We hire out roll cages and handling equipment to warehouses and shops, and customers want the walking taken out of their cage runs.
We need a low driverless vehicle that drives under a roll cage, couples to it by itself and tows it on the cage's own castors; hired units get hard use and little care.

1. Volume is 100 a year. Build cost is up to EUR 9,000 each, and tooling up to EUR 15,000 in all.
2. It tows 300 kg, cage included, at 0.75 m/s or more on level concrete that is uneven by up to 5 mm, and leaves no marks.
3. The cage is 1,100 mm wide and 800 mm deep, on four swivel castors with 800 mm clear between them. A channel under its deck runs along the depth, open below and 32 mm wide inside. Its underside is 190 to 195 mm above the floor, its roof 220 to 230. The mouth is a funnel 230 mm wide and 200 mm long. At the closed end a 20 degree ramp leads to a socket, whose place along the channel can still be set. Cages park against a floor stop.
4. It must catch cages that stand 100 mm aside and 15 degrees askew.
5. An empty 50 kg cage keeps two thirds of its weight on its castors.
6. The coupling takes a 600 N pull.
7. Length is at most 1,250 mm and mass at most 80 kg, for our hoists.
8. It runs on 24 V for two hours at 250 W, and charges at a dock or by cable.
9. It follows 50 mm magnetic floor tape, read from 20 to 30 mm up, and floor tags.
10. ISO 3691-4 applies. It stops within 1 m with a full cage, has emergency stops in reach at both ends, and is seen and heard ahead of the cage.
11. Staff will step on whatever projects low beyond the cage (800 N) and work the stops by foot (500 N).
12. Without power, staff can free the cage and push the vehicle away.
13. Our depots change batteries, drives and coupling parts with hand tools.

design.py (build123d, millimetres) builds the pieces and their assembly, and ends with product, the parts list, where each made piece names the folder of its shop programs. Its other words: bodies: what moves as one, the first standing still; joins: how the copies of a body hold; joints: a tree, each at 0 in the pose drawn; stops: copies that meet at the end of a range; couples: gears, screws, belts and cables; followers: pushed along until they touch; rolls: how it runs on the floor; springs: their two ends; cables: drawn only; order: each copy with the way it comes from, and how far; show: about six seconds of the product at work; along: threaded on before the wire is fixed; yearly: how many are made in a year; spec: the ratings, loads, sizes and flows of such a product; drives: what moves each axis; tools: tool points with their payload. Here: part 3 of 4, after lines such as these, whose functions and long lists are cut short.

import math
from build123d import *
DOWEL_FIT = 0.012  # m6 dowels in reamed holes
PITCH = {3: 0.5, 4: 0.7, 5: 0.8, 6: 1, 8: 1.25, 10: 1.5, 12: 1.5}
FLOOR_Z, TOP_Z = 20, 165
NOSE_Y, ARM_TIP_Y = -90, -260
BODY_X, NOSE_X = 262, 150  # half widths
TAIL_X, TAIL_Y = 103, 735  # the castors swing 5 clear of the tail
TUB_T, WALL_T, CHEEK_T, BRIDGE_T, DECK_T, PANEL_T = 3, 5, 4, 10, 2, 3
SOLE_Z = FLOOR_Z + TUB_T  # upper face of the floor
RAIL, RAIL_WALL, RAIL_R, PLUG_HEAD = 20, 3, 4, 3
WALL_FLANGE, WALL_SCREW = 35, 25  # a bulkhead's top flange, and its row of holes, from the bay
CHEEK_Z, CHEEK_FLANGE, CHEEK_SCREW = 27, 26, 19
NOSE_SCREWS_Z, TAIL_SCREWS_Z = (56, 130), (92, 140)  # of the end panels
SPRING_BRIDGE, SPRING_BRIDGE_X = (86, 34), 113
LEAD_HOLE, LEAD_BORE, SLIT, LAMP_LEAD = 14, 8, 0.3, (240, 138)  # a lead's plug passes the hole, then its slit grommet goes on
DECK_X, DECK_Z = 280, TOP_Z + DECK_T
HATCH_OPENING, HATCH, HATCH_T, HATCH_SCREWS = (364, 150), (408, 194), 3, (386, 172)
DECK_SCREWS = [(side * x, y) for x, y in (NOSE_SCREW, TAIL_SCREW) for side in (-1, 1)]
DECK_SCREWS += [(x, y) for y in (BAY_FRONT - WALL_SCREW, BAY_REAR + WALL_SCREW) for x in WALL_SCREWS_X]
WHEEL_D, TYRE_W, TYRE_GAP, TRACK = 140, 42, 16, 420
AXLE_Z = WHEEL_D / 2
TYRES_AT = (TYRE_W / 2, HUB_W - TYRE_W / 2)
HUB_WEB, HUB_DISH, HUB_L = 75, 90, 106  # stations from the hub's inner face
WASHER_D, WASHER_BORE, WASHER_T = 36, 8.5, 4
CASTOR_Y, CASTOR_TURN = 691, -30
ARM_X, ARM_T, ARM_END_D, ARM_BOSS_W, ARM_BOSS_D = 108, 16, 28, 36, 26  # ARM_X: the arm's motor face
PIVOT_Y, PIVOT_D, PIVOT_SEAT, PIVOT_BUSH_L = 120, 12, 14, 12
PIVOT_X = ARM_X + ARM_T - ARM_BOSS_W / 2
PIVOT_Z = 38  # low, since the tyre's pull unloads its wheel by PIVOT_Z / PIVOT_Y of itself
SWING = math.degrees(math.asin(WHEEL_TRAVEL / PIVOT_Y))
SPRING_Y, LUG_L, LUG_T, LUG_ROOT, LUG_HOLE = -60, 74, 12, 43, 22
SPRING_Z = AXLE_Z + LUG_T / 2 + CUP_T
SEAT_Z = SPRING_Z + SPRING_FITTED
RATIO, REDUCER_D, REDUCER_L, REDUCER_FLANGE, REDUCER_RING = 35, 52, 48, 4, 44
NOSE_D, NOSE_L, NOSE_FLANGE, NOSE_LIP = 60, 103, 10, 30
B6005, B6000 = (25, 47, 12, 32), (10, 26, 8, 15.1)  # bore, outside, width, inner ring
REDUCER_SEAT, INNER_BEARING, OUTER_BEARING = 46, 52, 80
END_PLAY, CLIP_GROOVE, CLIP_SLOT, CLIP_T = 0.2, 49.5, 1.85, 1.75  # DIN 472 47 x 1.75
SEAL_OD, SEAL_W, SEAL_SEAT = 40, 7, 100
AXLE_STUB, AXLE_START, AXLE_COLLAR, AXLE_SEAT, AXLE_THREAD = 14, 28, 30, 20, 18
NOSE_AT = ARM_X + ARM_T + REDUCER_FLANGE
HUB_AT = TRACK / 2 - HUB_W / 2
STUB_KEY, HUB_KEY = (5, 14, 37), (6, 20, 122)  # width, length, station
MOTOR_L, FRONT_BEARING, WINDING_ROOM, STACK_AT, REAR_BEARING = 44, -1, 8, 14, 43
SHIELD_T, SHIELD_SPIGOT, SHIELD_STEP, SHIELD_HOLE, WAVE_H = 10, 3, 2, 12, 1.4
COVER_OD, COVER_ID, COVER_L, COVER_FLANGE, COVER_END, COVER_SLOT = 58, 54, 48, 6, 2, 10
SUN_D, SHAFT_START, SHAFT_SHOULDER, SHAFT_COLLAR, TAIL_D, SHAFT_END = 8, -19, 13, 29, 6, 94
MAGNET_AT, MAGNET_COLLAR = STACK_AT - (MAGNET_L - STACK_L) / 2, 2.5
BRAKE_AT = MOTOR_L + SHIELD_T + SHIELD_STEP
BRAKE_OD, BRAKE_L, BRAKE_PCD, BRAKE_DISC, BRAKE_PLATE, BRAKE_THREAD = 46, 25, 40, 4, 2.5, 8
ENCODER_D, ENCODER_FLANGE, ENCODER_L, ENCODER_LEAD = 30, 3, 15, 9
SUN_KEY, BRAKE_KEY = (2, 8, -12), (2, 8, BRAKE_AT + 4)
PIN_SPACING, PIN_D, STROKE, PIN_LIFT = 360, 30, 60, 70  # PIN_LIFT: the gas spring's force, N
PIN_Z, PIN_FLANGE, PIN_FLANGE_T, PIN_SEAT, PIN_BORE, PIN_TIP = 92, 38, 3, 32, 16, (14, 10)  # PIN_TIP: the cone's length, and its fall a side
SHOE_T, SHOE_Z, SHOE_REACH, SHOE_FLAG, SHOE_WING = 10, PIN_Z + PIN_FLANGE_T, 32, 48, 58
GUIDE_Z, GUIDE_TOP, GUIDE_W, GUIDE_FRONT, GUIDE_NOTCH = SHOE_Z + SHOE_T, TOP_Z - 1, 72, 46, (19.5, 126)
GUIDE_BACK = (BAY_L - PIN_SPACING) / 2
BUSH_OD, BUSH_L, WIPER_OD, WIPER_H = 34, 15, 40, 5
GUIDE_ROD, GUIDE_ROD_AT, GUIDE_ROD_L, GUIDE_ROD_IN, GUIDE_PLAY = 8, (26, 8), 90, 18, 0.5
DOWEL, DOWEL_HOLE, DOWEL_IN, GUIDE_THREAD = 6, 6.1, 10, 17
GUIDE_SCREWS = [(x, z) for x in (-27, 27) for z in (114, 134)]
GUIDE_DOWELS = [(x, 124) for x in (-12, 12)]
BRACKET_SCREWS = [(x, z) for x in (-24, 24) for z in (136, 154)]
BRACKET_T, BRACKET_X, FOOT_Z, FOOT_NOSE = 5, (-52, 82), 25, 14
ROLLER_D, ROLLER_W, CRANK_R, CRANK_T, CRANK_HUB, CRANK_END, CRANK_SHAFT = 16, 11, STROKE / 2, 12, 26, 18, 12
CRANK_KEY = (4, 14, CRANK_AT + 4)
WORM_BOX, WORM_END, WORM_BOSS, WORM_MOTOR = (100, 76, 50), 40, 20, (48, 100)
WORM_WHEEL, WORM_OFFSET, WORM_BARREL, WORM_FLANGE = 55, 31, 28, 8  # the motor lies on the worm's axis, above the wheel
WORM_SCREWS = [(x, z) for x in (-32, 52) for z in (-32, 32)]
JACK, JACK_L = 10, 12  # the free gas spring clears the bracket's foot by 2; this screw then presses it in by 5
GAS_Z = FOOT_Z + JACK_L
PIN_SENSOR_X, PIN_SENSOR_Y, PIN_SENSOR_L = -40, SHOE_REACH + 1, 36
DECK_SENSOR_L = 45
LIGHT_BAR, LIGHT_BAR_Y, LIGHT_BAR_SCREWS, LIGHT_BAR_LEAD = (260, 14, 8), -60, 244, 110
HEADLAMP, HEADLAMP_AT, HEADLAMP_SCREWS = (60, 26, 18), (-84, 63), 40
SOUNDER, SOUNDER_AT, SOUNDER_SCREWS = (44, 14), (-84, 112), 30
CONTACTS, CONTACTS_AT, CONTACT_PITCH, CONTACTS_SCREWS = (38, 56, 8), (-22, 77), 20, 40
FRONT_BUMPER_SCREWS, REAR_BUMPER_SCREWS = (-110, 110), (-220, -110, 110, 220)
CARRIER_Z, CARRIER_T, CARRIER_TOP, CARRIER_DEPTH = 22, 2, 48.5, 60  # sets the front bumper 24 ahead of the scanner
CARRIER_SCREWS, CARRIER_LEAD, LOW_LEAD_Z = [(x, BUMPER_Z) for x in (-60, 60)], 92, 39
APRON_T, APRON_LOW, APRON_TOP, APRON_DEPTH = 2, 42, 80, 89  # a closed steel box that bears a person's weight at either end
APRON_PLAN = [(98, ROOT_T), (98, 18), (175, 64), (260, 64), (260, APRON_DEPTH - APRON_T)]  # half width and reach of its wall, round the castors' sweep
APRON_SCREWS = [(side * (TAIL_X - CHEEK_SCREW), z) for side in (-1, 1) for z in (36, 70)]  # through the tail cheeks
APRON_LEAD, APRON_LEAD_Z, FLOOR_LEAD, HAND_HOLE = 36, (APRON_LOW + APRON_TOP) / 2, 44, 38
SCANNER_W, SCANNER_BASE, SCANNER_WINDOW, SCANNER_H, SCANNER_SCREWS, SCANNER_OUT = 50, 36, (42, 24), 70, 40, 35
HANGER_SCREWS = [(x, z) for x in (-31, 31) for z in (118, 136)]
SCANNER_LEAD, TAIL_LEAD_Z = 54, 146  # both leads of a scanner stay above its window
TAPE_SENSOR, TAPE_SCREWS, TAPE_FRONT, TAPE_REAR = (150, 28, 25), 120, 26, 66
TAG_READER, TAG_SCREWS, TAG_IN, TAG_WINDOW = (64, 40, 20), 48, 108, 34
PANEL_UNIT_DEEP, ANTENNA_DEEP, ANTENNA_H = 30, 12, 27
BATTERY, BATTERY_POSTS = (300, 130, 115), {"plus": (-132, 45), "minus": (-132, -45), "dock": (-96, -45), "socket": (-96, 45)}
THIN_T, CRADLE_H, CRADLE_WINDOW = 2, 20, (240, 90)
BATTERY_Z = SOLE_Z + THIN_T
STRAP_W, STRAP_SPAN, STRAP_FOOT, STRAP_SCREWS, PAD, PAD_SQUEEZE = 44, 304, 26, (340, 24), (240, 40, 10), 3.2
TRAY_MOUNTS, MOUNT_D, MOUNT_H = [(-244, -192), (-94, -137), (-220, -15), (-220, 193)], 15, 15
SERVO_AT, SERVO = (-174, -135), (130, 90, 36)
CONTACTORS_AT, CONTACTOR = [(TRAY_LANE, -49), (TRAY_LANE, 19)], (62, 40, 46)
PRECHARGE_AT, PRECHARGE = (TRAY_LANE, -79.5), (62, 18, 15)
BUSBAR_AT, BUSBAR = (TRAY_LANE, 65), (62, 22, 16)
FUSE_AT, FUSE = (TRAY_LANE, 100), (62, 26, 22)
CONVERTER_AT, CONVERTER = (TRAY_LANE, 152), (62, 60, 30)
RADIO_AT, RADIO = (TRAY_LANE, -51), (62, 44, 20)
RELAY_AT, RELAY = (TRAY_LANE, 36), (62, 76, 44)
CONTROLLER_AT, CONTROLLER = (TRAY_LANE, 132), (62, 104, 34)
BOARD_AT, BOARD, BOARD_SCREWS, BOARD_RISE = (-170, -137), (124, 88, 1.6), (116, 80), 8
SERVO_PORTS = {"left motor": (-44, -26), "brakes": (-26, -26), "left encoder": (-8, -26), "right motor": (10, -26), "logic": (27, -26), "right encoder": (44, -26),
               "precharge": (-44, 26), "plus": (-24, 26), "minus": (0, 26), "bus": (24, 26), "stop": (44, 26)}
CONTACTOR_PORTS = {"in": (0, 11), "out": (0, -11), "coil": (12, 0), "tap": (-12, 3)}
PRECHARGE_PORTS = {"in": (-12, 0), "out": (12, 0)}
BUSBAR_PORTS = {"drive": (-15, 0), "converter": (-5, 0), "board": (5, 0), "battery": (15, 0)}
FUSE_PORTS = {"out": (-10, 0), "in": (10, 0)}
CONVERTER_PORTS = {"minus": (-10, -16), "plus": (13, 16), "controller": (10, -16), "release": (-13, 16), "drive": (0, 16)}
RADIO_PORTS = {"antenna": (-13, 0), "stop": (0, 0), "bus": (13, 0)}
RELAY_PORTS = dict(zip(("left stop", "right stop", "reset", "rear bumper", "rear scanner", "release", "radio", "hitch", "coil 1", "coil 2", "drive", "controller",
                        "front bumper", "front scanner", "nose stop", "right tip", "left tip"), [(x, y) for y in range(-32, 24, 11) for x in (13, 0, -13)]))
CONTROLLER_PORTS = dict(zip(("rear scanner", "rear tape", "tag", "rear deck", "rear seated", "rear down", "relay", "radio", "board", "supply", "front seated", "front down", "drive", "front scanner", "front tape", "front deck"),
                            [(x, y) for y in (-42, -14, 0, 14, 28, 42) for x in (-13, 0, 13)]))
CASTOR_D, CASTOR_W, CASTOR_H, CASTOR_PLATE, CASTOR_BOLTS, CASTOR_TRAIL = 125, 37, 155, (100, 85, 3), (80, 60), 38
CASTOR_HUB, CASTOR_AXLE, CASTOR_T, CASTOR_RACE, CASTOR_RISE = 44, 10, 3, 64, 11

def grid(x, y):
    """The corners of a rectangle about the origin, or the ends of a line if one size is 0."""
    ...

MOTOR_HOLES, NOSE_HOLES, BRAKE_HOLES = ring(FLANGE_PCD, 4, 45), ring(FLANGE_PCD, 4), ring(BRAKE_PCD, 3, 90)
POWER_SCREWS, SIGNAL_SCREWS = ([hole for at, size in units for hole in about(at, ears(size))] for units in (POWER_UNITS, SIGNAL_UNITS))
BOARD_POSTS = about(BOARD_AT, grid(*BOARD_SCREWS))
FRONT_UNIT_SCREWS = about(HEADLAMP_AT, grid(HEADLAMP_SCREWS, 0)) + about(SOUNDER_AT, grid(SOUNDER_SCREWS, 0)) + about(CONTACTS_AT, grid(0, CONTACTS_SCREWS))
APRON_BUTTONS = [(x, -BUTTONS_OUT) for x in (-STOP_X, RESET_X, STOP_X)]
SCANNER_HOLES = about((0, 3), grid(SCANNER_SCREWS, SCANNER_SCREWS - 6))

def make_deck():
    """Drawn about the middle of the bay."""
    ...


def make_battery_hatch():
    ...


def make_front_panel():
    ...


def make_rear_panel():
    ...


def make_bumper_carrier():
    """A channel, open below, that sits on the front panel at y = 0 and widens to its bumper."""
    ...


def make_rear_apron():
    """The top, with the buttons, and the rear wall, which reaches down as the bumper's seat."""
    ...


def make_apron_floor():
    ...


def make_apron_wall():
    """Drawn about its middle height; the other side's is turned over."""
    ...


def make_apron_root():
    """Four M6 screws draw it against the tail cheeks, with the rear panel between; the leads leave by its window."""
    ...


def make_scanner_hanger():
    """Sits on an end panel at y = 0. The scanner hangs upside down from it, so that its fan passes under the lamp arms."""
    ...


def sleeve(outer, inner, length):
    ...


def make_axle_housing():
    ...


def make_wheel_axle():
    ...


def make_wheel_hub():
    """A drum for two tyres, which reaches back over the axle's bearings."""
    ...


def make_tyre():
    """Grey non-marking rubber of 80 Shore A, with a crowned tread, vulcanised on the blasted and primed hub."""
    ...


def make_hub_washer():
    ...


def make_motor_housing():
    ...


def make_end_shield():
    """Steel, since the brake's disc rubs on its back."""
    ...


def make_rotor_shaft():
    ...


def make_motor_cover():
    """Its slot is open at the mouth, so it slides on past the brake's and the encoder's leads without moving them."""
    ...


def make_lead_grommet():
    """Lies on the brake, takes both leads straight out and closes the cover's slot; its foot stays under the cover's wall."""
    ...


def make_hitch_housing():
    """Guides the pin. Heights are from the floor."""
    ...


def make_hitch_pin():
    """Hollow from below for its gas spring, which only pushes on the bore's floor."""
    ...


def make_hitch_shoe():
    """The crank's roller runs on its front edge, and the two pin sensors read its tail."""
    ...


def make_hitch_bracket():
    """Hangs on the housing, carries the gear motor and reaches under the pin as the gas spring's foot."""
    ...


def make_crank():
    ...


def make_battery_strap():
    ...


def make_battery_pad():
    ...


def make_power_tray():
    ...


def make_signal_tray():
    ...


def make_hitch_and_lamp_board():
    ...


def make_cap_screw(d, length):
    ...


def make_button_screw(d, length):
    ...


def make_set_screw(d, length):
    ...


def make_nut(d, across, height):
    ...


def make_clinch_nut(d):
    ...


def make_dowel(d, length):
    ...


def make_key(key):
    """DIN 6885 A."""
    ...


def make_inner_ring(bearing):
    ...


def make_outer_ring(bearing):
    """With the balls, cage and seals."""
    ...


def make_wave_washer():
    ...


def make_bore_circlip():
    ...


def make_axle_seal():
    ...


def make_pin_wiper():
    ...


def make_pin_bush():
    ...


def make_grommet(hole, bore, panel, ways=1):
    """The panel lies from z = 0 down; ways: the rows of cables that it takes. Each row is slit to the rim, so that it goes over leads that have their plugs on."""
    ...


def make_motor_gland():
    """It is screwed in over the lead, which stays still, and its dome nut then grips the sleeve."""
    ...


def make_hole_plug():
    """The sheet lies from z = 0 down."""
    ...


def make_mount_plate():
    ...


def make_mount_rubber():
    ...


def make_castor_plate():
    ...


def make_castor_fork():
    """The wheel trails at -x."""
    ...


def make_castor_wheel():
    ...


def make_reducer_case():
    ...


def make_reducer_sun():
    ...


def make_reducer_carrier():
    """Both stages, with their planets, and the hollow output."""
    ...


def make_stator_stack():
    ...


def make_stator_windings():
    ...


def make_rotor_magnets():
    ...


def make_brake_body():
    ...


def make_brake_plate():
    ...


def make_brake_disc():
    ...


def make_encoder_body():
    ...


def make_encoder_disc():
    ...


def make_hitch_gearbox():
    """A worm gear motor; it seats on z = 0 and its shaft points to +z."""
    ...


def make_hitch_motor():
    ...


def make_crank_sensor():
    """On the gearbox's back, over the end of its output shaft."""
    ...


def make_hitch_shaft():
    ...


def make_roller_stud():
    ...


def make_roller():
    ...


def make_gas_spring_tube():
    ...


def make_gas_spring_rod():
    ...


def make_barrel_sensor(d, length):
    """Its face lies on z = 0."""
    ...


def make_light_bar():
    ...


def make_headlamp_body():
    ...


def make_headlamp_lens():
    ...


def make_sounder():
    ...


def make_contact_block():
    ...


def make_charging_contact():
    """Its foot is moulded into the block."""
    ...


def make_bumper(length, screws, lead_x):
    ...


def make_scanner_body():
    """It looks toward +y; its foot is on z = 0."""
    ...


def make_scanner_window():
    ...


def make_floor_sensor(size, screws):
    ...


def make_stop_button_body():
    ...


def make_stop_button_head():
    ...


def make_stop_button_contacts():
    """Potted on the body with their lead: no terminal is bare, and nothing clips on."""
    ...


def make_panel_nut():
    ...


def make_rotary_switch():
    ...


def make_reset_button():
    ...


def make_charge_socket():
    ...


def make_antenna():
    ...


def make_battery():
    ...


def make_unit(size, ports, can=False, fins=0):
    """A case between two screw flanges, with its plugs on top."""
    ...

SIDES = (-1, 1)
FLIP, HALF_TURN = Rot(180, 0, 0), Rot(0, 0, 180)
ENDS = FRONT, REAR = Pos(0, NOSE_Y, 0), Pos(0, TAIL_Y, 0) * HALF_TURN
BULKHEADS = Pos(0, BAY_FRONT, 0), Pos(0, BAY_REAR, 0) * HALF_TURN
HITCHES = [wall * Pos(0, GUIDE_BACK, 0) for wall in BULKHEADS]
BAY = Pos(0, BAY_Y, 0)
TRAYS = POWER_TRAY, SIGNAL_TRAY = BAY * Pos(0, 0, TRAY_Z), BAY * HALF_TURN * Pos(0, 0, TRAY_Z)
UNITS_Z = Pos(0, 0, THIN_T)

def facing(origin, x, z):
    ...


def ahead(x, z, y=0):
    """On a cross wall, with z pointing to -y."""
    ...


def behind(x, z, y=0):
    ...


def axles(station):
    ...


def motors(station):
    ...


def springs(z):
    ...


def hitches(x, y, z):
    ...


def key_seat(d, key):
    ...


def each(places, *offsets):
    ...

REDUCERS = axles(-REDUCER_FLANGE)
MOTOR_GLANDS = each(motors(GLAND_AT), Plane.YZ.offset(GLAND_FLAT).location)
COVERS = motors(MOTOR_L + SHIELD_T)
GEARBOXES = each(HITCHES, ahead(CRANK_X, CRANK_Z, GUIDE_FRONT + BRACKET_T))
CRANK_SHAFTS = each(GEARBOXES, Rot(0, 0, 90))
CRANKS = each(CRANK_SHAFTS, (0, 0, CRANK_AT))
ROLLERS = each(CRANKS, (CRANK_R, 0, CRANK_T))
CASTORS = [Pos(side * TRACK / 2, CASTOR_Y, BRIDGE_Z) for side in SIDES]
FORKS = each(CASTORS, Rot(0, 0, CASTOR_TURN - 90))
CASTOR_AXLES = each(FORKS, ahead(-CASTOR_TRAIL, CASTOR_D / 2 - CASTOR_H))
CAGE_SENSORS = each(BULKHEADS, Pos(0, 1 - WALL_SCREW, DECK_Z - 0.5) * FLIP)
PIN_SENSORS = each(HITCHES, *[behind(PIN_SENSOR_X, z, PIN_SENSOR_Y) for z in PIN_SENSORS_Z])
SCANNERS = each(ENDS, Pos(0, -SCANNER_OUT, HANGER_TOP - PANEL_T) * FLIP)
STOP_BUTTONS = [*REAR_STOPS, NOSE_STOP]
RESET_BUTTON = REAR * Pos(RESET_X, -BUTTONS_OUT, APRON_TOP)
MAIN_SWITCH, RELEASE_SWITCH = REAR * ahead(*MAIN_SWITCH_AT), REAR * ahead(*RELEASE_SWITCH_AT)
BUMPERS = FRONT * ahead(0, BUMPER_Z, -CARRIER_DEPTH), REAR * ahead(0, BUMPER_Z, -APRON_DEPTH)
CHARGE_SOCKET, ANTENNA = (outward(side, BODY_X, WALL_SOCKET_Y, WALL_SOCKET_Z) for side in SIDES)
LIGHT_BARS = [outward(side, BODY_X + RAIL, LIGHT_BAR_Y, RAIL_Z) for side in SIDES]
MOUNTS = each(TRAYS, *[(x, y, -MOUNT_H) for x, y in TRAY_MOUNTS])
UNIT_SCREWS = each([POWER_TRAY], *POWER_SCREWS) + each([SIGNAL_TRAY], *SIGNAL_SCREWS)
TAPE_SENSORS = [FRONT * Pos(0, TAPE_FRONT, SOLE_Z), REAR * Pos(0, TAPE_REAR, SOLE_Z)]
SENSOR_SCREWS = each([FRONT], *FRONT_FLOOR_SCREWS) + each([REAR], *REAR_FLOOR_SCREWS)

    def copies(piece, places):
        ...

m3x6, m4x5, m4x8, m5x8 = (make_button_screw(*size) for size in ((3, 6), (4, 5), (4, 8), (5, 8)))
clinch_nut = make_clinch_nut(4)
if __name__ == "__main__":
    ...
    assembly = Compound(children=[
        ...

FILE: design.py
        *copies(make_motor_housing(), motors(0)),  # Motor housing
        *copies(make_stator_stack(), motors(STACK_AT)),  # Stator stack
        *copies(make_stator_windings(), motors(STACK_AT)),  # Stator windings
        *copies(make_rotor_magnets(), motors(MAGNET_AT)),  # Rotor magnets
        *copies(make_rotor_shaft(), motors(0)),  # Rotor shaft
        *copies(make_inner_ring(B6000), each(motors(0), (0, 0, FRONT_BEARING), (0, 0, REAR_BEARING))),  # Motor bearing inner ring
        *copies(make_outer_ring(B6000), each(motors(0), (0, 0, FRONT_BEARING), (0, 0, REAR_BEARING))),  # Motor bearing outer ring
        *copies(make_wave_washer(), motors(REAR_BEARING + B6000[2])),  # Wave washer
        *copies(make_end_shield(), motors(MOTOR_L)),  # End shield
        *copies(make_key(SUN_KEY), each(motors(0), key_seat(SUN_D, SUN_KEY), key_seat(TAIL_D, BRAKE_KEY))),  # Rotor key
        *copies(make_brake_disc(), motors(BRAKE_AT)),  # Brake disc
        *copies(make_brake_plate(), motors(BRAKE_AT)),  # Brake armature
        *copies(make_brake_body(), motors(BRAKE_AT)),  # Brake magnet
        *copies(make_encoder_body(), motors(BRAKE_AT + BRAKE_L)),  # Encoder body
        *copies(make_encoder_disc(), motors(BRAKE_AT + BRAKE_L)),  # Encoder disc
        *copies(make_cap_screw(3, 35), each(motors(BRAKE_AT + BRAKE_L + ENCODER_FLANGE), *BRAKE_HOLES)),  # Brake screw
        *copies(make_motor_cover(), COVERS),  # Motor cover
        *copies(make_lead_grommet(), COVERS),  # Lead grommet
        *copies(make_cap_screw(5, 70), each(motors(MOTOR_L + SHIELD_T + COVER_FLANGE), *MOTOR_HOLES)),  # Motor screw
        *copies(make_motor_gland(), MOTOR_GLANDS),  # Motor gland
        *copies(make_reducer_case(), REDUCERS),  # Reducer case
        *copies(make_reducer_sun(), REDUCERS),  # Reducer sun
        *copies(make_reducer_carrier(), REDUCERS),  # Reducer carrier
        *copies(make_axle_housing(), axles(0)),  # Axle housing
        *copies(make_cap_screw(5, 25), each(axles(NOSE_FLANGE), *NOSE_HOLES)),  # Axle housing screw
        *copies(make_wheel_axle(), axles(0)),  # Wheel axle
        *copies(make_inner_ring(B6005), each(axles(0), (0, 0, INNER_BEARING), (0, 0, OUTER_BEARING))),  # Wheel bearing inner ring
        *copies(make_outer_ring(B6005), each(axles(0), (0, 0, INNER_BEARING), (0, 0, OUTER_BEARING))),  # Wheel bearing outer ring
        *copies(make_bore_circlip(), axles(INNER_BEARING - END_PLAY - CLIP_SLOT)),  # Bearing circlip
        *copies(make_axle_seal(), each(axles(SEAL_SEAT), FLIP)),  # Axle seal
        *copies(make_key(STUB_KEY), each(axles(0), key_seat(AXLE_STUB, STUB_KEY))),  # Axle key
        *copies(make_key(HUB_KEY), each(axles(0), key_seat(AXLE_SEAT, HUB_KEY))),  # Hub key
        *copies(make_wheel_hub(), axles(HUB_AT - NOSE_AT)),  # Wheel hub
        *copies(make_tyre(), each(axles(HUB_AT - NOSE_AT), *[(0, 0, z) for z in TYRES_AT])),  # Tyre
        *copies(make_hub_washer(), axles(HUB_AT + HUB_L - NOSE_AT)),  # Hub washer
        *copies(make_button_screw(8, 20), axles(HUB_AT + HUB_L + WASHER_T - NOSE_AT)),  # Hub screw
        *copies(make_castor_plate(), CASTORS),  # Castor plate
        *copies(make_castor_fork(), FORKS),  # Castor fork
        *copies(make_castor_wheel(), FORKS),  # Castor wheel
        *copies(make_cap_screw(8, 12), each(CASTORS, *[Pos(x, y, -CASTOR_PLATE[2]) * FLIP for x, y in grid(*CASTOR_BOLTS)])),  # Castor screw

        *copies(make_hitch_housing(), HITCHES),  # Hitch housing
        *copies(make_pin_bush(), each(HITCHES, (0, 0, GUIDE_Z), (0, 0, GUIDE_TOP - WIPER_H - BUSH_L))),  # Pin bush
        *copies(make_pin_wiper(), each(hitches(0, 0, GUIDE_TOP), FLIP)),  # Pin wiper
        *copies(make_dowel(GUIDE_ROD + DOWEL_FIT, GUIDE_ROD_L), hitches(*GUIDE_ROD_AT, GUIDE_Z + GUIDE_ROD_IN - GUIDE_ROD_L)),  # Guide rod
        *copies(make_dowel(DOWEL + DOWEL_FIT, 16), each(HITCHES, *[ahead(x, z, DOWEL_IN - GUIDE_BACK) for x, z in GUIDE_DOWELS])),  # Hitch dowel
        *copies(make_cap_screw(8, 20), each(BULKHEADS, *[ahead(x, z, -WALL_T) for x, z in GUIDE_SCREWS])),  # Hitch screw
        *copies(make_hitch_pin(), hitches(0, 0, PIN_Z)),  # Hitch pin
        *copies(make_hitch_shoe(), hitches(0, 0, SHOE_Z)),  # Hitch shoe
        *copies(make_gas_spring_tube(), hitches(0, 0, GAS_Z)),  # Gas spring tube
        *copies(make_gas_spring_rod(), hitches(0, 0, GAS_Z)),  # Gas spring rod
        *copies(make_set_screw(JACK, JACK_L), each(hitches(0, 0, FOOT_Z), FLIP)),  # Gas spring screw
        *copies(make_hitch_bracket(), HITCHES),  # Hitch bracket
        *copies(make_cap_screw(6, 16), each(HITCHES, *[behind(x, z, GUIDE_FRONT + BRACKET_T) for x, z in BRACKET_SCREWS])),  # Bracket screw
        *copies(make_hitch_gearbox(), GEARBOXES),  # Hitch gearbox
        *copies(make_hitch_motor(), each(GEARBOXES, facing((WORM_BOX[0] - WORM_END, WORM_OFFSET, -WORM_BOX[2] / 2), (0, 1, 0), (1, 0, 0)))),  # Hitch motor
        *copies(make_hitch_shaft(), CRANK_SHAFTS),  # Hitch gearbox shaft
        *copies(make_crank_sensor(), GEARBOXES),  # Crank sensor
        *copies(make_cap_screw(6, 16), each(GEARBOXES, *[(x, y, BRACKET_T) for x, y in WORM_SCREWS])),  # Gearbox screw
        *copies(make_key(CRANK_KEY), each(CRANK_SHAFTS, key_seat(CRANK_SHAFT, CRANK_KEY))),  # Crank key
        *copies(make_crank(), CRANKS),  # Crank
        *copies(make_set_screw(5, 6), each(CRANKS, facing((-CRANK_SHAFT / 2 - 6, 0, CRANK_T / 2), (0, 1, 0), (-1, 0, 0)))),  # Crank set screw
        *copies(make_roller_stud(), ROLLERS),  # Roller stud
        *copies(make_roller(), each(ROLLERS, (0, 0, 1))),  # Roller
        *copies(make_barrel_sensor(8, PIN_SENSOR_L), PIN_SENSORS),  # Pin sensor
        *copies(make_nut(8, 13, 4), each(PIN_SENSORS, (0, 0, GUIDE_FRONT + BRACKET_T - PIN_SENSOR_Y))),  # Pin sensor nut
        *copies(make_barrel_sensor(12, DECK_SENSOR_L), CAGE_SENSORS),  # Cage sensor
        *copies(make_nut(12, 18, 6), each(CAGE_SENSORS, (0, 0, DECK_T - 0.5 + WALL_T))),  # Cage sensor nut

        FRONT * make_front_panel(),  # Front panel-1
        REAR * make_rear_panel(),  # Rear panel-1
        *copies(m4x8, [end * ahead(side * (half - CHEEK_SCREW), z) for end, half, heights in zip(ENDS, (NOSE_X, TAIL_X), (NOSE_SCREWS_Z, TAIL_SCREWS_Z)) for side in SIDES for z in heights]),  # Panel screw
        *copies(make_scanner_hanger(), ENDS),  # Scanner hanger
        *copies(clinch_nut, each(ENDS, *[behind(x, z, PANEL_T) for x, z in HANGER_SCREWS])),  # Hanger nut
        *copies(m4x8, each(ENDS, *[ahead(x, z, -PANEL_T) for x, z in HANGER_SCREWS])),  # Hanger screw
        *copies(make_scanner_body(), SCANNERS),  # Scanner body
        *copies(make_scanner_window(), each(SCANNERS, (0, 0, SCANNER_BASE))),  # Scanner window
        *copies(make_button_screw(3, 8), each(SCANNERS, *[Pos(x, y, -PANEL_T) * FLIP for x, y in SCANNER_HOLES])),  # Scanner screw

        *copies(make_grommet(LEAD_HOLE, LEAD_BORE, PANEL_T), [FRONT * ahead(CARRIER_LEAD, LOW_LEAD_Z)]
                + [REAR * ahead(side * x, z) for x, z in ((APRON_LEAD, APRON_LEAD_Z), (SCANNER_LEAD, TAIL_LEAD_Z)) for side in SIDES]),  # Panel grommet
        FRONT * make_bumper_carrier(),  # Bumper carrier-1
        REAR * make_rear_apron(),  # Rear apron-1
        REAR * make_apron_root(),  # Apron root-1
        REAR * Pos(0, 0, APRON_LOW) * make_apron_floor(),  # Apron floor-1
        *copies(make_apron_wall(), each([REAR * Pos(0, 0, APRON_LEAD_Z)], Pos(), Rot(0, 180, 0))),  # Apron wall
        *copies(make_hole_plug(), each([REAR], *[Pos(x, y, APRON_LOW) * FLIP for x, y in APRON_BUTTONS])),  # Apron plug
        REAR * Pos(APRON_LEAD, -FLOOR_LEAD, APRON_LOW) * FLIP * make_grommet(LEAD_HOLE, LEAD_BORE, APRON_T),  # Apron grommet-1
        *copies(make_cap_screw(6, 16), each([REAR], *[behind(x, z, PANEL_T + CHEEK_T) for x, z in APRON_SCREWS])),  # Apron screw
        *copies(clinch_nut, each([FRONT], *[ahead(x, z, -CARRIER_T) for x, z in CARRIER_SCREWS])),  # Carrier nut
        *copies(m4x8, each([FRONT], *[behind(x, z, PANEL_T) for x, z in CARRIER_SCREWS])),  # Carrier screw
        BUMPERS[0] * make_bumper(2 * NOSE_X, FRONT_BUMPER_SCREWS, CARRIER_LEAD),  # Front bumper-1
        BUMPERS[1] * make_bumper(2 * APRON_PLAN[-1][0], REAR_BUMPER_SCREWS, APRON_LEAD),  # Rear bumper-1
        *copies(m4x8, [edge * Pos(x, 0, -t) * FLIP for edge, t, screws in zip(BUMPERS, (CARRIER_T, APRON_T), (FRONT_BUMPER_SCREWS, REAR_BUMPER_SCREWS)) for x in screws]),  # Bumper screw
        FRONT * ahead(*HEADLAMP_AT) * make_headlamp_body(),  # Headlamp body-1
        FRONT * ahead(*HEADLAMP_AT) * make_headlamp_lens(),  # Headlamp lens-1
        FRONT * ahead(*SOUNDER_AT) * make_sounder(),  # Sounder-1
        FRONT * ahead(*CONTACTS_AT) * make_contact_block(),  # Contact block-1
        FRONT * ahead(*CONTACTS_AT) * Pos(-CONTACT_PITCH / 2, 0, 0) * make_charging_contact(),  # Plus contact-1
        FRONT * ahead(*CONTACTS_AT) * Pos(CONTACT_PITCH / 2, 0, 0) * make_charging_contact(),  # Minus contact-1
        *copies(m4x8, each([FRONT], *[behind(x, z, PANEL_T) for x, z in FRONT_UNIT_SCREWS])),  # Fitting screw
        *copies(make_floor_sensor(TAPE_SENSOR, TAPE_SCREWS), TAPE_SENSORS),  # Tape sensor
        REAR * Pos(0, TAG_IN, SOLE_Z) * make_floor_sensor(TAG_READER, TAG_SCREWS),  # Tag reader-1
        *copies(m4x8, each(SENSOR_SCREWS, Pos(0, 0, FLOOR_Z) * FLIP)),  # Sensor screw
        *copies(make_stop_button_body(), STOP_BUTTONS),  # Stop button body
        *copies(make_stop_button_head(), STOP_BUTTONS),  # Stop button head
        *copies(make_stop_button_contacts(), STOP_BUTTONS),  # Stop button contacts
        *copies(make_panel_nut(), [button * Pos(0, 0, 2 - t) for button, t in zip(STOP_BUTTONS, (APRON_T, APRON_T, CHEEK_T))]),  # Stop button nut
        MAIN_SWITCH * make_rotary_switch(),  # Main switch-1
        RELEASE_SWITCH * make_rotary_switch(),  # Brake release switch-1
        RESET_BUTTON * make_reset_button(),  # Reset button-1
        CHARGE_SOCKET * make_charge_socket(),  # Charge socket-1
        ANTENNA * make_antenna(),  # Antenna-1
        *copies(make_panel_nut(), each([MAIN_SWITCH, RELEASE_SWITCH, CHARGE_SOCKET, ANTENNA], (0, 0, 2 - PANEL_T)) + [RESET_BUTTON * Pos(0, 0, 2 - APRON_T)]),  # Panel nut
        *copies(make_light_bar(), LIGHT_BARS),  # Light bar
        *copies(m3x6, each(LIGHT_BARS, *[(x, y, 3) for x, y in grid(LIGHT_BAR_SCREWS, 0)])),  # Light bar screw

        *copies(make_mount_plate(), each(MOUNTS, (0, 0, 0), Pos(0, 0, MOUNT_H) * FLIP)),  # Mount plate
        *copies(make_mount_rubber(), MOUNTS),  # Mount rubber
        *copies(make_button_screw(4, 6), each(MOUNTS, Pos(0, 0, -TUB_T) * FLIP)),  # Mount screw
        *copies(m4x5, each(MOUNTS, (0, 0, MOUNT_H + THIN_T))),  # Tray screw
        POWER_TRAY * make_power_tray(),  # Power tray-1
        SIGNAL_TRAY * make_signal_tray(),  # Signal tray-1
        *copies(clinch_nut, each(UNIT_SCREWS, FLIP)),  # Tray nut
        *copies(m4x8, each(UNIT_SCREWS, (0, 0, THIN_T + 3))),  # Unit screw
        POWER_TRAY * UNITS_Z * Pos(SERVO_AT) * make_unit(SERVO, SERVO_PORTS, fins=7),  # Servo drive-1
        *copies(make_unit(CONTACTOR, CONTACTOR_PORTS, can=True), each([POWER_TRAY * UNITS_Z], *CONTACTORS_AT)),  # Contactor
        POWER_TRAY * UNITS_Z * Pos(PRECHARGE_AT) * make_unit(PRECHARGE, PRECHARGE_PORTS),  # Precharge resistor-1
        POWER_TRAY * UNITS_Z * Pos(BUSBAR_AT) * make_unit(BUSBAR, BUSBAR_PORTS),  # Busbar-1
        POWER_TRAY * UNITS_Z * Pos(FUSE_AT) * make_unit(FUSE, FUSE_PORTS),  # Main fuse-1
        POWER_TRAY * UNITS_Z * Pos(CONVERTER_AT) * make_unit(CONVERTER, CONVERTER_PORTS, fins=3),  # Converter-1
        SIGNAL_TRAY * UNITS_Z * Pos(RADIO_AT) * make_unit(RADIO, RADIO_PORTS),  # Radio-1
        SIGNAL_TRAY * UNITS_Z * Pos(RELAY_AT) * make_unit(RELAY, RELAY_PORTS),  # Safety relay-1
        SIGNAL_TRAY * UNITS_Z * Pos(CONTROLLER_AT) * make_unit(CONTROLLER, CONTROLLER_PORTS),  # Controller-1
        *copies(sleeve(4.2, 3, BOARD_RISE), each([SIGNAL_TRAY], *BOARD_POSTS)),  # Standoff
        SIGNAL_TRAY * Pos(*BOARD_AT, BOARD_RISE) * make_hitch_and_lamp_board(),  # Hitch and lamp board-1
        *copies(m3x6, each([SIGNAL_TRAY], *[(x, y, BOARD_RISE + BOARD[2]) for x, y in BOARD_POSTS])),  # Board screw
        BAY * Pos(0, 0, BATTERY_Z) * make_battery(),  # Battery-1
        BAY * Pos(0, 0, BATTERY_Z + BATTERY[2] - PAD_SQUEEZE) * make_battery_pad(),  # Battery pad-1
        BAY * Pos(0, 0, SOLE_Z) * make_battery_strap(),  # Battery strap-1
        *copies(make_clinch_nut(5), each([BAY], *[Pos(x, y, FLOOR_Z) * FLIP for x, y in grid(*STRAP_SCREWS)])),  # Strap nut
        *copies(m5x8, each([BAY], *[(x, y, SOLE_Z + THIN_T) for x, y in grid(*STRAP_SCREWS)])),  # Strap screw

        BAY * Pos(0, 0, TOP_Z) * make_deck(),  # Deck-1
        *copies(m5x8, [Pos(x, y, DECK_Z) for x, y in DECK_SCREWS]),  # Deck screw
        *copies(clinch_nut, each([BAY], *[Pos(x, y, TOP_Z) * FLIP for x, y in grid(*HATCH_SCREWS)])),  # Hatch nut
        BAY * Pos(0, 0, DECK_Z) * make_battery_hatch(),  # Battery hatch-1
        *copies(m4x8, each([BAY], *[(x, y, DECK_Z + HATCH_T) for x, y in grid(*HATCH_SCREWS)])),  # Hatch screw
    ])

# The parts list
STEEL, ALLOY, BLACK = "mild steel S235", "aluminium 6061-T6", "black paint"
PAIR = (1, 2)


def made(material, finish, *names):
    return {name: {"folder": name.lower().replace(" ", "_"), "material": material, "finish": finish} for name in names}


def standard(size, *names):
    return {name: {"bought": size} for name in names}


def unit(title, *parts):
    """A bought unit; each part is (name, material, finish, grams) and may end in further words."""
    return {name: {"bought": title, "material": material, "finish": finish, "grams": grams, **(more[0] if more else {})} for name, material, finish, grams, *more in parts}


def holes(d, places, depth):
    return {"threads": [{"male": False, "d": d, "pitch": PITCH[d], "from": [x, y, 0], "to": [x, y, depth]} for x, y in places]}


def thread(male, d, pitch, z0, z1):
    return {"threads": [{"male": male, "d": d, "pitch": pitch, "from": [0, 0, z0], "to": [0, 0, z1]}]}


SPRINGY, BARREL, RING_NUT = {"flexible": True}, thread(True, 22, 1.5, -13, -0.5), thread(False, 22, 1.5, -8, -2)
PIECES = {
    **made(STEEL, BLACK, "Tub", "Front bulkhead", "Rear bulkhead", "Left nose cheek", "Right nose cheek", "Left tail cheek", "Right tail cheek",
           "Side rail", "Cross tube", "Spring bridge", "Bump plate", "Stop shelf", "Castor bridge", "Battery cradle", "Deck", "Battery strap",
           "Rear apron", "Apron root", "Apron floor", "Apron wall"),
    **made("aluminium 5052-H32", BLACK, "Front panel", "Rear panel", "Bumper carrier", "Battery hatch"),
    **made("aluminium 5052-H32", "aluminium", "Power tray", "Signal tray"),
    **made(STEEL, "zinc steel", "Hitch bracket"),
    **made("structural steel S355", "zinc steel", "Hitch shoe", "Crank", "Scanner hanger"),
    **made(ALLOY, "#1e1e20 paint", "Left swing arm", "Right swing arm", "Pivot block", "Axle housing", "Wheel hub", "Motor housing", "Motor cover", "Hitch housing"),
    **made("steel C45", "steel", "Wheel axle", "Rotor shaft", "Pivot pin"),
    **made("steel C45", "blackened steel", "End shield", "Hub washer", "Spring seat"),
    **made("stainless steel 420", "stainless steel", "Hitch pin"),
    **made("acetal (POM)", "black plastic", "Spring cup"),
    **made("spring steel", "blackened steel", "Suspension spring"),
    **made("rubber NR", "black rubber", "Bump stop", "Rebound stop"),
    **made("rubber NBR", "black rubber", "Lead grommet"),
    **made("foam", "black rubber", "Battery pad"),
    **made("rubber NR", "#77787a rubber", "Tyre"),
    **made("FR4", "green plastic", "Hitch and lamp board"),
    **standard("ISO7380 M3x6, nylon patch lock", "Light bar screw", "Board screw"),
    **standard("ISO7380 M3x8, nylon patch lock", "Scanner screw"),
    **standard("ISO7380 M4x5, nylon patch lock", "Tray screw"),
    **standard("ISO7380 M4x6, nylon patch lock", "Mount screw"),
    **standard("ISO7380 M4x8, nylon patch lock", "Hoop screw", "Panel screw", "Hanger screw", "Bumper screw", "Fitting screw", "Sensor screw", "Unit screw", "Hatch screw", "Carrier screw", "Release unit screw"),
    **standard("ISO7380 M5x8, thread lock", "Strap screw", "Deck screw"),
    **standard("ISO7380 M8x20, thread lock", "Hub screw"),
    **standard("ISO4762 M3x35, thread lock", "Brake screw"),
    **standard("ISO4762 M5x25, thread lock", "Axle housing screw"),
    **standard("ISO4762 M5x70, thread lock", "Motor screw"),
    **standard("ISO4762 M6x16, thread lock", "Pivot block screw", "Bracket screw", "Gearbox screw", "Apron screw"),
    **standard("ISO4762 M8x12, thread lock", "Castor screw"),
    **standard("ISO4762 M8x20, thread lock", "Hitch screw"),
    **standard("ISO4017 M8x120", "Spring bolt"),
    **standard("ISO4026 M10x12, thread lock", "Gas spring screw"),
    **standard("ISO4026 M5x6, thread lock", "Crank set screw"),
    **standard("ISO4026 M5x8, thread lock", "Pivot set screw"),
    **standard("ISO4035 M8", "Lock nut"),
    **standard("ISO4035 M8x1", "Pin sensor nut"),
    **standard("ISO4035 M12x1", "Cage sensor nut"),
    **standard("ISO2338 8x90", "Guide rod"),
    **standard("ISO2338 6x16", "Hitch dowel"),
    **standard("CLINCH M4", "Hanger nut", "Tray nut", "Hatch nut", "Carrier nut"),
    **standard("CLINCH M5", "Strap nut"),
    **standard("STANDOFF M3x8", "Standoff"),
    **standard("BEARING 6000", "Motor bearing inner ring", "Motor bearing outer ring"),
    **standard("BEARING 6005", "Wheel bearing inner ring", "Wheel bearing outer ring"),
    **unit("parallel key DIN6885 A 2 x 2 x 8, steel C45", ("Rotor key", "steel", "steel", 0.24)),
    **unit("parallel key DIN6885 A 4 x 4 x 14, steel C45", ("Crank key", "steel", "steel", 1.65)),
    **unit("parallel key DIN6885 A 5 x 5 x 14, steel C45", ("Axle key", "steel", "steel", 2.53)),
    **unit("parallel key DIN6885 A 6 x 6 x 20, steel C45", ("Hub key", "steel", "steel", 5.29)),
    **unit("extra large washer ISO7094 M8, 28 x 3, zinc steel", ("Rebound washer", "steel", "zinc steel", 13)),
    **unit("bore circlip DIN 472 47 x 1.75, groove 49.5 x 1.85", ("Bearing circlip", "spring steel", "blackened steel", 6.48, SPRINGY)),
    **unit("shaft circlip DIN 471 12 x 1, groove 11.5 x 1.1", ("Pivot circlip", "spring steel", "blackened steel", 0.5, SPRINGY)),
    **unit("wave spring washer for bearing 6000, 25.6 x 21.4 x 0.3, 40 N", ("Wave washer", "spring steel", "blackened steel", 0.37, SPRINGY)),
    **unit("flanged composite bush 12 x 14 x 12, flange 20", ("Pivot bush", "steel", "bronze", 4.88)),
    **unit("wrapped composite bush 30 x 34 x 15", ("Pin bush", "steel", "bronze", 22.7)),
    **unit("rotary shaft seal 25 x 40 x 7, type AS, nbr", ("Axle seal", "rubber", "black rubber", 11.8)),
    **unit("rod wiper seal 30 x 40 x 5, metal-cased, nbr", ("Pin wiper", "rubber", "black rubber", 6)),
    **unit("split cable entry grommet 36, nine slit ways, push-in, for 5 mm plate", ("Loom grommet", "rubber", "black rubber", 8.5)),
    **unit("slit cable bush 10 x 5 x 20", ("Rail bush", "rubber", "black rubber", 1.6)),
    **unit("slit cable grommet 14 x 8, push-in, for 5 mm plate", ("Lamp grommet", "rubber", "black rubber", 1.3)),
    **unit("slit cable grommet 14 x 8, push-in, for 3 mm sheet", ("Panel grommet", "rubber", "black rubber", 1.1)),
    **unit("slit cable grommet 14 x 8, push-in, for 2 mm sheet", ("Apron grommet", "rubber", "black rubber", 1)),
    **unit("slit cable grommet 10 x 5, push-in, for 3 mm sheet", ("Rail grommet", "rubber", "black rubber", 0.6)),
    **unit("hole plug 38 mm, flat head 43, panel 0.8 to 3.2", ("Apron plug", "PA6", "black plastic", 3.5)),
    **unit("nylon cable gland for a tapped hole M12 x 1.5, 6 mm lead, without locknut", ("Motor gland", "PA6", "black plastic", 3.9, thread(True, 12, PITCH[12], -8, 0))),
    **unit("tube end plug or cap, plug for tube 20 x 20 x 1-3", ("Rail plug", "HDPE", "black plastic", 1.8)),
    **unit("cable hoop 38 x 44 with M4 insert", ("Cable hoop", "PA6", "black plastic", 6, holes(4, [(0, 0)], 6))),
    **unit("rubber buffer mount 15 x 15 M4, two tapped holes", ("Mount plate", "steel", "zinc steel", 2.3, holes(4, [(0, 0)], 4)), ("Mount rubber", "rubber", "black rubber", 2.4)),
    **unit("swivel castor, top plate 100 x 85, 125 x 37 polyurethane, 200 kg",
           ("Castor plate", "steel", "blackened steel", 304), ("Castor fork", "steel", "blackened steel", 430), ("Castor wheel", "PA6", "#2c2c30 plastic", 358)),
    **unit("frameless torque motor 50 x 14, bore 26, 0.42 N m, wound for 24 V and 4200 rpm, 185 W, with a sleeved flying lead",
           ("Stator stack", "steel", "steel", 69.3), ("Stator windings", "copper", "copper", 43), ("Rotor magnets", "steel", "nickel", 48.8)),
    **unit("spring-applied brake 0.25 N m, 24 V, bore 6, 46 x 25, with a flying lead",
           ("Brake magnet", "steel", "blackened steel", 148), ("Brake armature", "steel", "steel", 29), ("Brake disc", "bakelite", "dark grey plastic", 13)),
    **unit("kit encoder 2500 ppr with commutation tracks, 5 V, bore 6, metal body, with a flying lead", ("Encoder body", "aluminium", BLACK, 30), ("Encoder disc", "aluminium", "aluminium", 3)),
    **unit("planetary reducer 52, two stages, 35:1, 15 N m, 30 N m peak, keyed bores 8 and 14",
           ("Reducer case", "steel", "blackened steel", 430), ("Reducer sun", "steel", "steel", 16), ("Reducer carrier", "steel", "steel", 230)),
    **unit("worm gear motor 24 V 70 W, 20 rpm, 12 N m, self-locking, centre distance 31, keyed shaft 12 mm, with output angle sensor 0-10 V and hexagon hand drive",
           ("Hitch gearbox", "aluminium", "aluminium", 620, holes(6, WORM_SCREWS, -12)), ("Hitch motor", "steel", "zinc steel", 640), ("Hitch gearbox shaft", "steel", "steel", 190),
           ("Crank sensor", "PA6", "black plastic", 12)),
    **unit("cam follower 16 x 11, short stud M6 x 10, hexagon socket, thread lock", ("Roller stud", "steel", "steel", 10, thread(True, 6, 1, -10, 0)), ("Roller", "steel", "steel", 10)),
    **unit(f"gas spring 6/15, stroke 70, length 172, {PIN_LIFT} N, flat ends", ("Gas spring tube", "steel", BLACK, 55), ("Gas spring rod", "steel", "chrome", 26)),
    **unit("inductive sensor M8 x 1, 4 mm, 24 V", ("Pin sensor", "brass", "nickel", 12, thread(True, 8, 1, 0.5, PIN_SENSOR_L - 4))),
    **unit("photoelectric sensor M12 x 1, diffuse, 100 mm, 24 V", ("Cage sensor", "brass", "nickel", 24, thread(True, 12, 1, 0.5, DECK_SENSOR_L - 4))),
    **unit("laser obstacle scanner, 270 degrees, 5 m, 31 switchable sets of stop and slow fields, 24 V 3.6 W", ("Scanner body", "aluminium", "dark grey paint", 130, holes(3, SCANNER_HOLES, 7)), ("Scanner window", "PC", "#1c1418 plastic", 8)),
    **unit("safety edge switch 22 x 26, 300 long", ("Front bumper", "rubber", "black rubber", 170, holes(4, [(x, 0) for x in FRONT_BUMPER_SCREWS], 7))),
    **unit("safety edge switch 22 x 26, 520 long", ("Rear bumper", "rubber", "black rubber", 295, holes(4, [(x, 0) for x in REAR_BUMPER_SCREWS], 7))),
    **unit("safety bumper switch 20 x 20 x 26 on a ribbed tube plug, with a flying lead", ("Tip bumper", "rubber", "black rubber", 14)),
    **unit("LED lamp, white, 24 V 3 W", ("Headlamp body", "aluminium", BLACK, 45, holes(4, grid(HEADLAMP_SCREWS, 0), 7)), ("Headlamp lens", "PC", "#fffaf0 plastic", 6)),
    **unit("LED light bar 260, blue, 24 V 3 W", ("Light bar", "PC", "#2438ff plastic", 32)),
    **unit("piezo sounder 24 V 20 mA, 85 dB", ("Sounder", "ABS", "black plastic", 22, holes(4, grid(SOUNDER_SCREWS, 0), 7))),
    **unit("charging contact block, 2 poles, 30 V 20 A", ("Contact block", "PA6", "black plastic", 24, holes(4, grid(0, CONTACTS_SCREWS), 7)), ("Plus contact", "copper", "nickel", 17), ("Minus contact", "copper", "nickel", 17)),
    **unit("magnetic tape guide sensor, 16 elements, reads 50 mm tape from 15 to 35 mm up, 24 V 1 W", ("Tape sensor", "ABS", "dark grey plastic", 160, holes(4, grid(TAPE_SCREWS, 0), 7))),
    **unit("RFID floor tag reader, 24 V 1 W", ("Tag reader", "ABS", "dark grey plastic", 70, holes(4, grid(TAG_SCREWS, 0), 7))),
    **unit("emergency stop button 22 mm, 40 mm head, twist release, 2 NC, short one-piece body sealed to IP67, with a potted lead", ("Stop button body", "PA6", "yellow plastic", 14, BARREL), ("Stop button head", "PA6", "red plastic", 14),
           ("Stop button nut", "PA6", "black plastic", 4, RING_NUT), ("Stop button contacts", "PA6", "dark grey plastic", 12)),
    **unit("battery main switch 22 mm, 32 V 50 A", ("Main switch", "PA6", "black plastic", 45, BARREL)),
    **unit("selector switch 22 mm, 2 positions, maintained, 1 NO + 1 NC, 24 V 6 A", ("Brake release switch", "PA6", "orange plastic", 35, BARREL)),
    **unit("brake release unit 24 V, two outputs, with its own NiMH standby pack of 0.7 Ah and trickle charger, sealed", ("Brake release unit", "ABS", "black plastic", 420)),
    **unit("push button 22 mm, momentary, 1 NO, 24 V", ("Reset button", "PA6", "blue plastic", 25, BARREL)),
    **unit("charging socket 22 mm, 3 poles, 30 V 16 A", ("Charge socket", "zinc", "black plastic", 35, BARREL)),
    **unit("puck antenna 2.4 GHz for a 22 mm hole", ("Antenna", "ABS", "black plastic", 28, thread(True, 22, 1.5, -ANTENNA_DEEP, -0.5))),
    **unit("ring nut M22 x 1.5", ("Panel nut", "PA6", "black plastic", 2, RING_NUT)),
    **unit("LiFePO4 battery pack 25.6 V 25 Ah, with protection board (BMS) and thermistor", ("Battery", "ABS", "#27406b plastic", 6200)),
    **unit("two-axis servo drive 24 V, 2 x 10 A, 2 x 15 A peak, with a separate 24 V logic supply, safe stop 1 (SS1), safe torque off (STO) and safe brake outputs (SBC)", ("Servo drive", "aluminium", "aluminium", 480)),
    **unit("DC contactor 50 A, coil 24 V 2 W, with mirror contact", ("Contactor", "PA6", "black plastic", 130)),
    **unit("precharge resistor 10 ohm 25 W, aluminium-clad", ("Precharge resistor", "aluminium", "aluminium", 25)),
    **unit("busbar terminal block 4-way, 60 A", ("Busbar", "PA6", "black plastic", 40)),
    **unit("fuse holder with fuse 30 A, 32 V", ("Main fuse", "PA6", "dark red plastic", 42)),
    **unit("DC-DC converter 18-36 V to 24 V, 150 W, fused input", ("Converter", "aluminium", "aluminium", 160)),
    **unit("radio modem with remote stop and reset, two-channel stop contacts, 24 V 1 W", ("Radio", "ABS", "grey plastic", 50)),
    **unit("two-channel safety relay, configurable, twelve stop inputs, instant and delayed outputs, 24 V 3 W", ("Safety relay", "PA6", "yellow plastic", 170)),
    **unit("vehicle controller, 24 V 5 W", ("Controller", "aluminium", "grey paint", 200)),
}
PIECES["Spring bridge"] |= holes(8, [(ARM_X - SPRING_BRIDGE_X, SPRING_Y - NOSE_Y - RAIL)], BRIDGE_T)
for wall in ("Front bulkhead", "Rear bulkhead"):
    PIECES[wall]["threads"] = [{"male": False, "d": 12, "pitch": 1, "from": [0, 1 - WALL_SCREW, TOP_Z], "to": [0, 1 - WALL_SCREW, TOP_Z - WALL_T]}]


def numbered(name, count, which=1):
    """The copies of the first, second or a later set of so many."""
    return [f"{name}-{(which - 1) * count + n + 1}" for n in range(count)]


def copy(which, *names):
    return [f"{name}-{which}" for name in names]


def point(place, at=(0, 0, 0)):
    return [round(v, 3) for v in (place * Pos(*at)).position]


# What moves as one
ARMS = copy(1, "Left swing arm", "Right swing arm")
BODIES = {"frame": ["Tub-1"]}
for n, side in zip(PAIR, ("left", "right")):
    BODIES[f"{side} arm"] = (
        [ARMS[n - 1]] + copy(n, "Spring cup", "Motor housing", "Stator stack", "Stator windings", "Wave washer", "End shield", "Brake armature", "Brake magnet", "Encoder body",
             "Motor cover", "Lead grommet", "Motor gland", "Reducer case", "Axle housing", "Bearing circlip", "Axle seal")
        + [c for name, count in (("Pivot bush", 2), ("Motor bearing outer ring", 2), ("Wheel bearing outer ring", 2), ("Brake screw", 3), ("Motor screw", 4), ("Axle housing screw", 4)) for c in numbered(name, count, n)])
    BODIES[f"{side} rotor"] = copy(n, "Rotor shaft", "Rotor magnets", "Brake disc", "Encoder disc", "Reducer sun") + numbered("Motor bearing inner ring", 2, n) + numbered("Rotor key", 2, n)
    BODIES[f"{side} wheel"] = copy(n, "Wheel axle", "Reducer carrier", "Axle key", "Hub key", "Wheel hub", "Hub washer", "Hub screw") + numbered("Wheel bearing inner ring", 2, n) + numbered("Tyre", 2, n)
    BODIES[f"{side} fork"], BODIES[f"{side} castor wheel"] = copy(n, "Castor fork"), copy(n, "Castor wheel")
for n, end in zip(PAIR, ("front", "rear")):
    BODIES[f"{end} pin"] = copy(n, "Hitch pin", "Hitch shoe", "Gas spring tube")
    BODIES[f"{end} crank"] = copy(n, "Hitch gearbox shaft", "Crank key", "Crank", "Crank set screw", "Roller stud")
    BODIES[f"{end} roller"] = copy(n, "Roller")

JOINS = [[a, b, "weld"] for a, others in (
    ("Tub-1", ["Front bulkhead-1", "Rear bulkhead-1", "Battery cradle-1", "Side rail-1", "Side rail-2"]),
    ("Front bulkhead-1", ["Left nose cheek-1", "Right nose cheek-1", "Side rail-1", "Side rail-2"]),
    ("Rear bulkhead-1", ["Left tail cheek-1", "Right tail cheek-1", "Side rail-1", "Side rail-2"]),
    ("Cross tube-1", ["Left nose cheek-1", "Right nose cheek-1", "Side rail-1", "Side rail-2"]),
    ("Spring bridge-1", ["Left nose cheek-1", "Cross tube-1"]), ("Spring bridge-2", ["Right nose cheek-1", "Cross tube-1"]),
    ("Bump plate-1", ["Left nose cheek-1"]), ("Bump plate-2", ["Right nose cheek-1"]), ("Stop shelf-1", ["Cross tube-1"]),
    ("Castor bridge-1", ["Left tail cheek-1", "Right tail cheek-1", "Side rail-1", "Side rail-2"]),
    ("Rear apron-1", ["Apron root-1", "Apron floor-1", "Apron wall-1", "Apron wall-2"]),
    ("Apron floor-1", ["Apron root-1", "Apron wall-1", "Apron wall-2"]), ("Apron root-1", ["Apron wall-1", "Apron wall-2"])) for b in others]
JOINS += [[c, host, "press"] for cs, host in (
    (numbered("Strap nut", 4), "Tub-1"), (numbered("Hatch nut", 4), "Deck-1"), (numbered("Hanger nut", 4), "Front panel-1"), (numbered("Hanger nut", 4, 2), "Rear panel-1"),
    (numbered("Carrier nut", 2), "Bumper carrier-1"), (numbered("Rail bush", 2, 2), "Cross tube-1"),
    (numbered("Pivot bush", 2), ARMS[0]), (numbered("Pivot bush", 2, 2), ARMS[1]),
    (numbered("Tray nut", len(POWER_SCREWS)), "Power tray-1"), (numbered("Tray nut", len(UNIT_SCREWS))[len(POWER_SCREWS):] + numbered("Standoff", 4), "Signal tray-1")) for c in cs]
JOINS += [["Battery pad-1", "Battery strap-1", "glue"]]
JOINS += [[c, f"{end} bulkhead-1", "snap"] for n, end in zip(PAIR, ("Front", "Rear")) for c in numbered("Loom grommet", 2, n)]
JOINS += [[c, "Apron floor-1", "snap"] for c in numbered("Apron plug", len(APRON_BUTTONS))]
JOINTS, STOPS, COUPLES, FOLLOWERS, SPRINGS, DRIVES = [], [], [], [], [], []
X, Y, Z = [1, 0, 0], [0, 1, 0], [0, 0, 1]
for n, side, name in zip(PAIR, SIDES, ("left", "right")):
    JOINS += [[c, f"{host}-{n}", "press"] for piece, count, host in (
        ("Rail plug", 1, "Side rail"), ("Tip bumper", 1, "Side rail"), ("Motor bearing inner ring", 2, "Rotor shaft"), ("Wheel bearing inner ring", 2, "Wheel axle"), ("Axle seal", 1, "Axle housing"),
        ("Pin bush", 2, "Hitch housing"), ("Pin wiper", 1, "Hitch housing"), ("Guide rod", 1, "Hitch housing"), ("Hitch dowel", 2, "Hitch housing"), ("Hitch shoe", 1, "Hitch pin"), ("Rail bush", 1, "Side rail")) for c in numbered(piece, count, n)]
    JOINS += [[c, f"{host}-{n}", "glue"] for piece, count, host in (("Stator stack", 1, "Motor housing"), ("Rotor magnets", 1, "Rotor shaft"), ("Encoder disc", 1, "Rotor shaft"), ("Bump stop", 1, "Bump plate")) for c in numbered(piece, count, n)]
    JOINS += [[c, f"Wheel hub-{n}", "overmould"] for c in numbered("Tyre", 2, n)]
    JOINS += [[*copy(n, "Pivot circlip", "Pivot pin"), "snap"], [*copy(n, "Rebound stop", "Spring bolt"), "press"]]
    JOINS += [[*copy(n, "Gas spring rod", "Gas spring screw"), "rests"], [*copy(n, "Hitch pin", "Gas spring tube"), "rests"]]  # its own force keeps both ends seated
    arm, hub = f"{name} arm", [side * TRACK / 2, 0, AXLE_Z]
    JOINTS += [
        {"name": f"{name} suspension", "type": "hinge", "on": "frame", "moves": arm, "at": [side * PIVOT_X, PIVOT_Y, PIVOT_Z], "axis": [-1, 0, 0], "range": [-round(SWING, 1), round(SWING, 1)]},
        {"name": f"{name} wheel", "type": "hinge", "on": arm, "moves": f"{name} wheel", "at": hub, "axis": X},
        {"name": f"{name} rotor", "type": "hinge", "on": arm, "moves": f"{name} rotor", "at": point(motors(STACK_AT)[n - 1]), "axis": X},
        {"name": f"{name} swivel", "type": "hinge", "on": "frame", "moves": f"{name} fork", "at": point(CASTORS[n - 1], (0, 0, -CASTOR_RISE)), "axis": Z},
        {"name": f"{name} castor", "type": "hinge", "on": f"{name} fork", "moves": f"{name} castor wheel", "at": point(CASTOR_AXLES[n - 1]), "axis": point(Rot(0, 0, CASTOR_TURN), X)}]
    STOPS += [{"joint": f"{name} suspension", "at": round(SWING, 1), "between": copy(n, "Axle housing", "Bump stop")},
              {"joint": f"{name} suspension", "at": -round(SWING, 1), "between": [ARMS[n - 1], f"Rebound stop-{n}"]}]
    COUPLES += [{"follows": f"{name} rotor", "drive": f"{name} wheel", "ratio": RATIO, "between": copy(n, "Reducer sun", "Reducer carrier"), "unit": True}]
    SPRINGS += [{"copy": f"Suspension spring-{n}", "from": [arm, point(springs(SPRING_Z)[n - 1])], "to": ["frame", point(springs(SEAT_Z)[n - 1])]}]
    # 0.42 N m x 35 x 0.9 at 9 A, and at peak what 14.5 A give; the pair steers with 78 and 126 N m, as far as the tyres grip
    DRIVES += [{"joint": f"{name} wheel", "by": copy(n, "Stator stack", "Rotor magnets"), "rated": 13, "peak": 21, "speed": 720, "brake": True}]
for n, side, end in zip(PAIR, SIDES, ("front", "rear")):
    JOINTS += [
        {"name": f"{end} crank", "type": "hinge", "on": "frame", "moves": f"{end} crank", "at": point(GEARBOXES[n - 1]), "axis": [0, side, 0]},
        {"name": f"{end} roller", "type": "hinge", "on": f"{end} crank", "moves": f"{end} roller", "at": point(ROLLERS[n - 1], (0, 0, ROLLER_W / 2)), "axis": Y},
        {"name": f"{end} pin", "type": "slide", "on": "frame", "moves": f"{end} pin", "at": point(HITCHES[n - 1], (0, 0, (GUIDE_Z + GUIDE_TOP - WIPER_H) / 2)), "axis": Z, "range": [-STROKE, 0]}]
    STOPS += [{"joint": f"{end} pin", "at": 0, "between": copy(n, "Hitch shoe", "Hitch housing")}]
    FOLLOWERS += [{"joint": f"{end} pin", "between": copy(n, "Hitch shoe", "Roller"), "toward": 1}]  # the gas spring lifts it; the roller only pulls it down
    # against the gas spring and the bushes' friction the crank needs at most 3.5 N m at mid-stroke, and 7 with the cage leaning on the pin
    DRIVES += [{"joint": f"{end} crank", "by": copy(n, "Hitch gearbox", "Hitch gearbox shaft"), "rated": 12, "peak": 20, "speed": 120}]


# The order of assembly
UP, DOWN, FORE, AFT = Z, [0, 0, -1], [0, -1, 0], Y


def put(copies, way=None, travel=0):
    return {"put": copies, "from": way, "travel": travel} if way else {"put": copies}


def group(name, steps, way, travel):
    return [{"group": name, "steps": steps}, put([f"@{name}"], way, travel)]


def drive_steps(n, side):
    """The stator's lead is fed out and gripped before the rotor goes in. Brake and encoder leads are threaded through their grommet in the open. All three get their keyed plugs afterwards."""
    out, inboard = [side, 0, 0], [-side, 0, 0]
    one = lambda *names: copy(n, *names)
    several = lambda name, count: numbered(name, count, n)
    bearing = lambda kind, k: copy(2 * (n - 1) + k, f"{kind} bearing inner ring", f"{kind} bearing outer ring")
    rotor = [put(one("Rotor shaft")), put(one("Rotor magnets"), inboard, 90), put(bearing("Motor", 1), out, 30), put(bearing("Motor", 2), inboard, 55), put(several("Rotor key", 2), AFT, 5)]
    axle = [put(one("Wheel axle")), put(bearing("Wheel", 1), inboard, 40), put(bearing("Wheel", 2), out, 60), put(one("Axle key"), AFT, 10)]
    nose = [put(one("Axle housing")), put(one("Axle seal"), inboard, 105), *group(f"axle {n}", axle, inboard, 140), put(one("Bearing circlip"), inboard, 55), put(one("Hub key"), AFT, 10)]
    wheel = [put(one("Wheel hub")), {"put": several("Tyre", 2), "in_place": "poured"}]  # moulded on it
    return [
        put([ARMS[n - 1]]), put(several("Pivot bush", 2)[:1], out, 15), put(several("Pivot bush", 2)[1:], inboard, 15),
        put(one("Motor housing"), inboard, 30), put(one("Stator stack", "Stator windings"), inboard, 40), put(one("Motor gland"), AFT, 12), *group(f"rotor {n}", rotor, inboard, 70),
        put(one("Wave washer"), inboard, 50), put(one("End shield"), inboard, 60), put(one("Brake disc", "Brake armature", "Brake magnet"), inboard, 45),
        put(one("Encoder body", "Encoder disc"), inboard, 20), put(several("Brake screw", 3), inboard, 50), put(one("Lead grommet"), AFT, 25),
        put(one("Motor cover"), inboard, 50), put(several("Motor screw", 4), inboard, 115),
        put(one("Reducer case", "Reducer sun", "Reducer carrier"), out, 20), *group(f"axle housing {n}", nose, out, 50), put(several("Axle housing screw", 4), out, 30),
        *group(f"wheel {n}", wheel, out, 110), put(one("Hub washer"), out, 10), put(one("Hub screw"), out, 25),
        put(one("Pivot block"), AFT, 35), put(one("Pivot pin"), out, 75), put(one("Pivot circlip"), inboard, 10), put(one("Pivot set screw"), FORE, 12),
        put(one("Spring cup"), UP, 45), put(one("Suspension spring"), UP, 35)]


def spring_steps(n):
    bolt = [put(copy(n, "Spring bolt")), put(copy(n, "Rebound washer"), UP, 125), put(copy(n, "Rebound stop"), UP, 125)]
    return [*group(f"spring bolt {n}", bolt, DOWN, 135), put(copy(n, "Spring seat"), UP, 45),
            put(numbered("Lock nut", 2, n)[:1], UP, 30), put(numbered("Lock nut", 2, n)[1:], UP, 15)]


def hitch_steps(n, wall, bay):
    """Built on its side, with the gas spring loose and at its free length until its screw goes in."""
    one = lambda *names: copy(n, *names)
    several = lambda name, count: numbered(name, count, n)
    pin = [put(one("Hitch pin")), put(one("Hitch shoe"), UP, 135)]
    guide = [put(one("Hitch housing")), put(several("Pin bush", 2)[:1], DOWN, 25), put(several("Pin bush", 2)[1:], UP, 30), put(one("Pin wiper"), UP, 10),
             put(one("Guide rod"), DOWN, 20), put(several("Hitch dowel", 2), wall, 12), *group(f"pin {n}", pin, DOWN, 200), put(one("Gas spring tube", "Gas spring rod"), DOWN, 170)]
    motor = [put(one("Hitch gearbox", "Hitch motor", "Hitch gearbox shaft", "Crank sensor")), put(one("Crank key"), UP, 8)]
    return [put(one("Hitch bracket")), *group(f"gear motor {n}", motor, bay, 25), put(several("Gearbox screw", 4), wall, 20),
            put(one("Crank"), wall, 15), put(one("Crank set screw"), DOWN, 10), put(one("Roller stud", "Roller"), wall, 15),
            *group(f"guide {n}", guide, wall, 110), put(several("Bracket screw", 4), bay, 20), put(one("Gas spring screw"), DOWN, 15),
            put(several("Pin sensor", 2), bay, 20), put(several("Pin sensor nut", 2), bay, 25)]
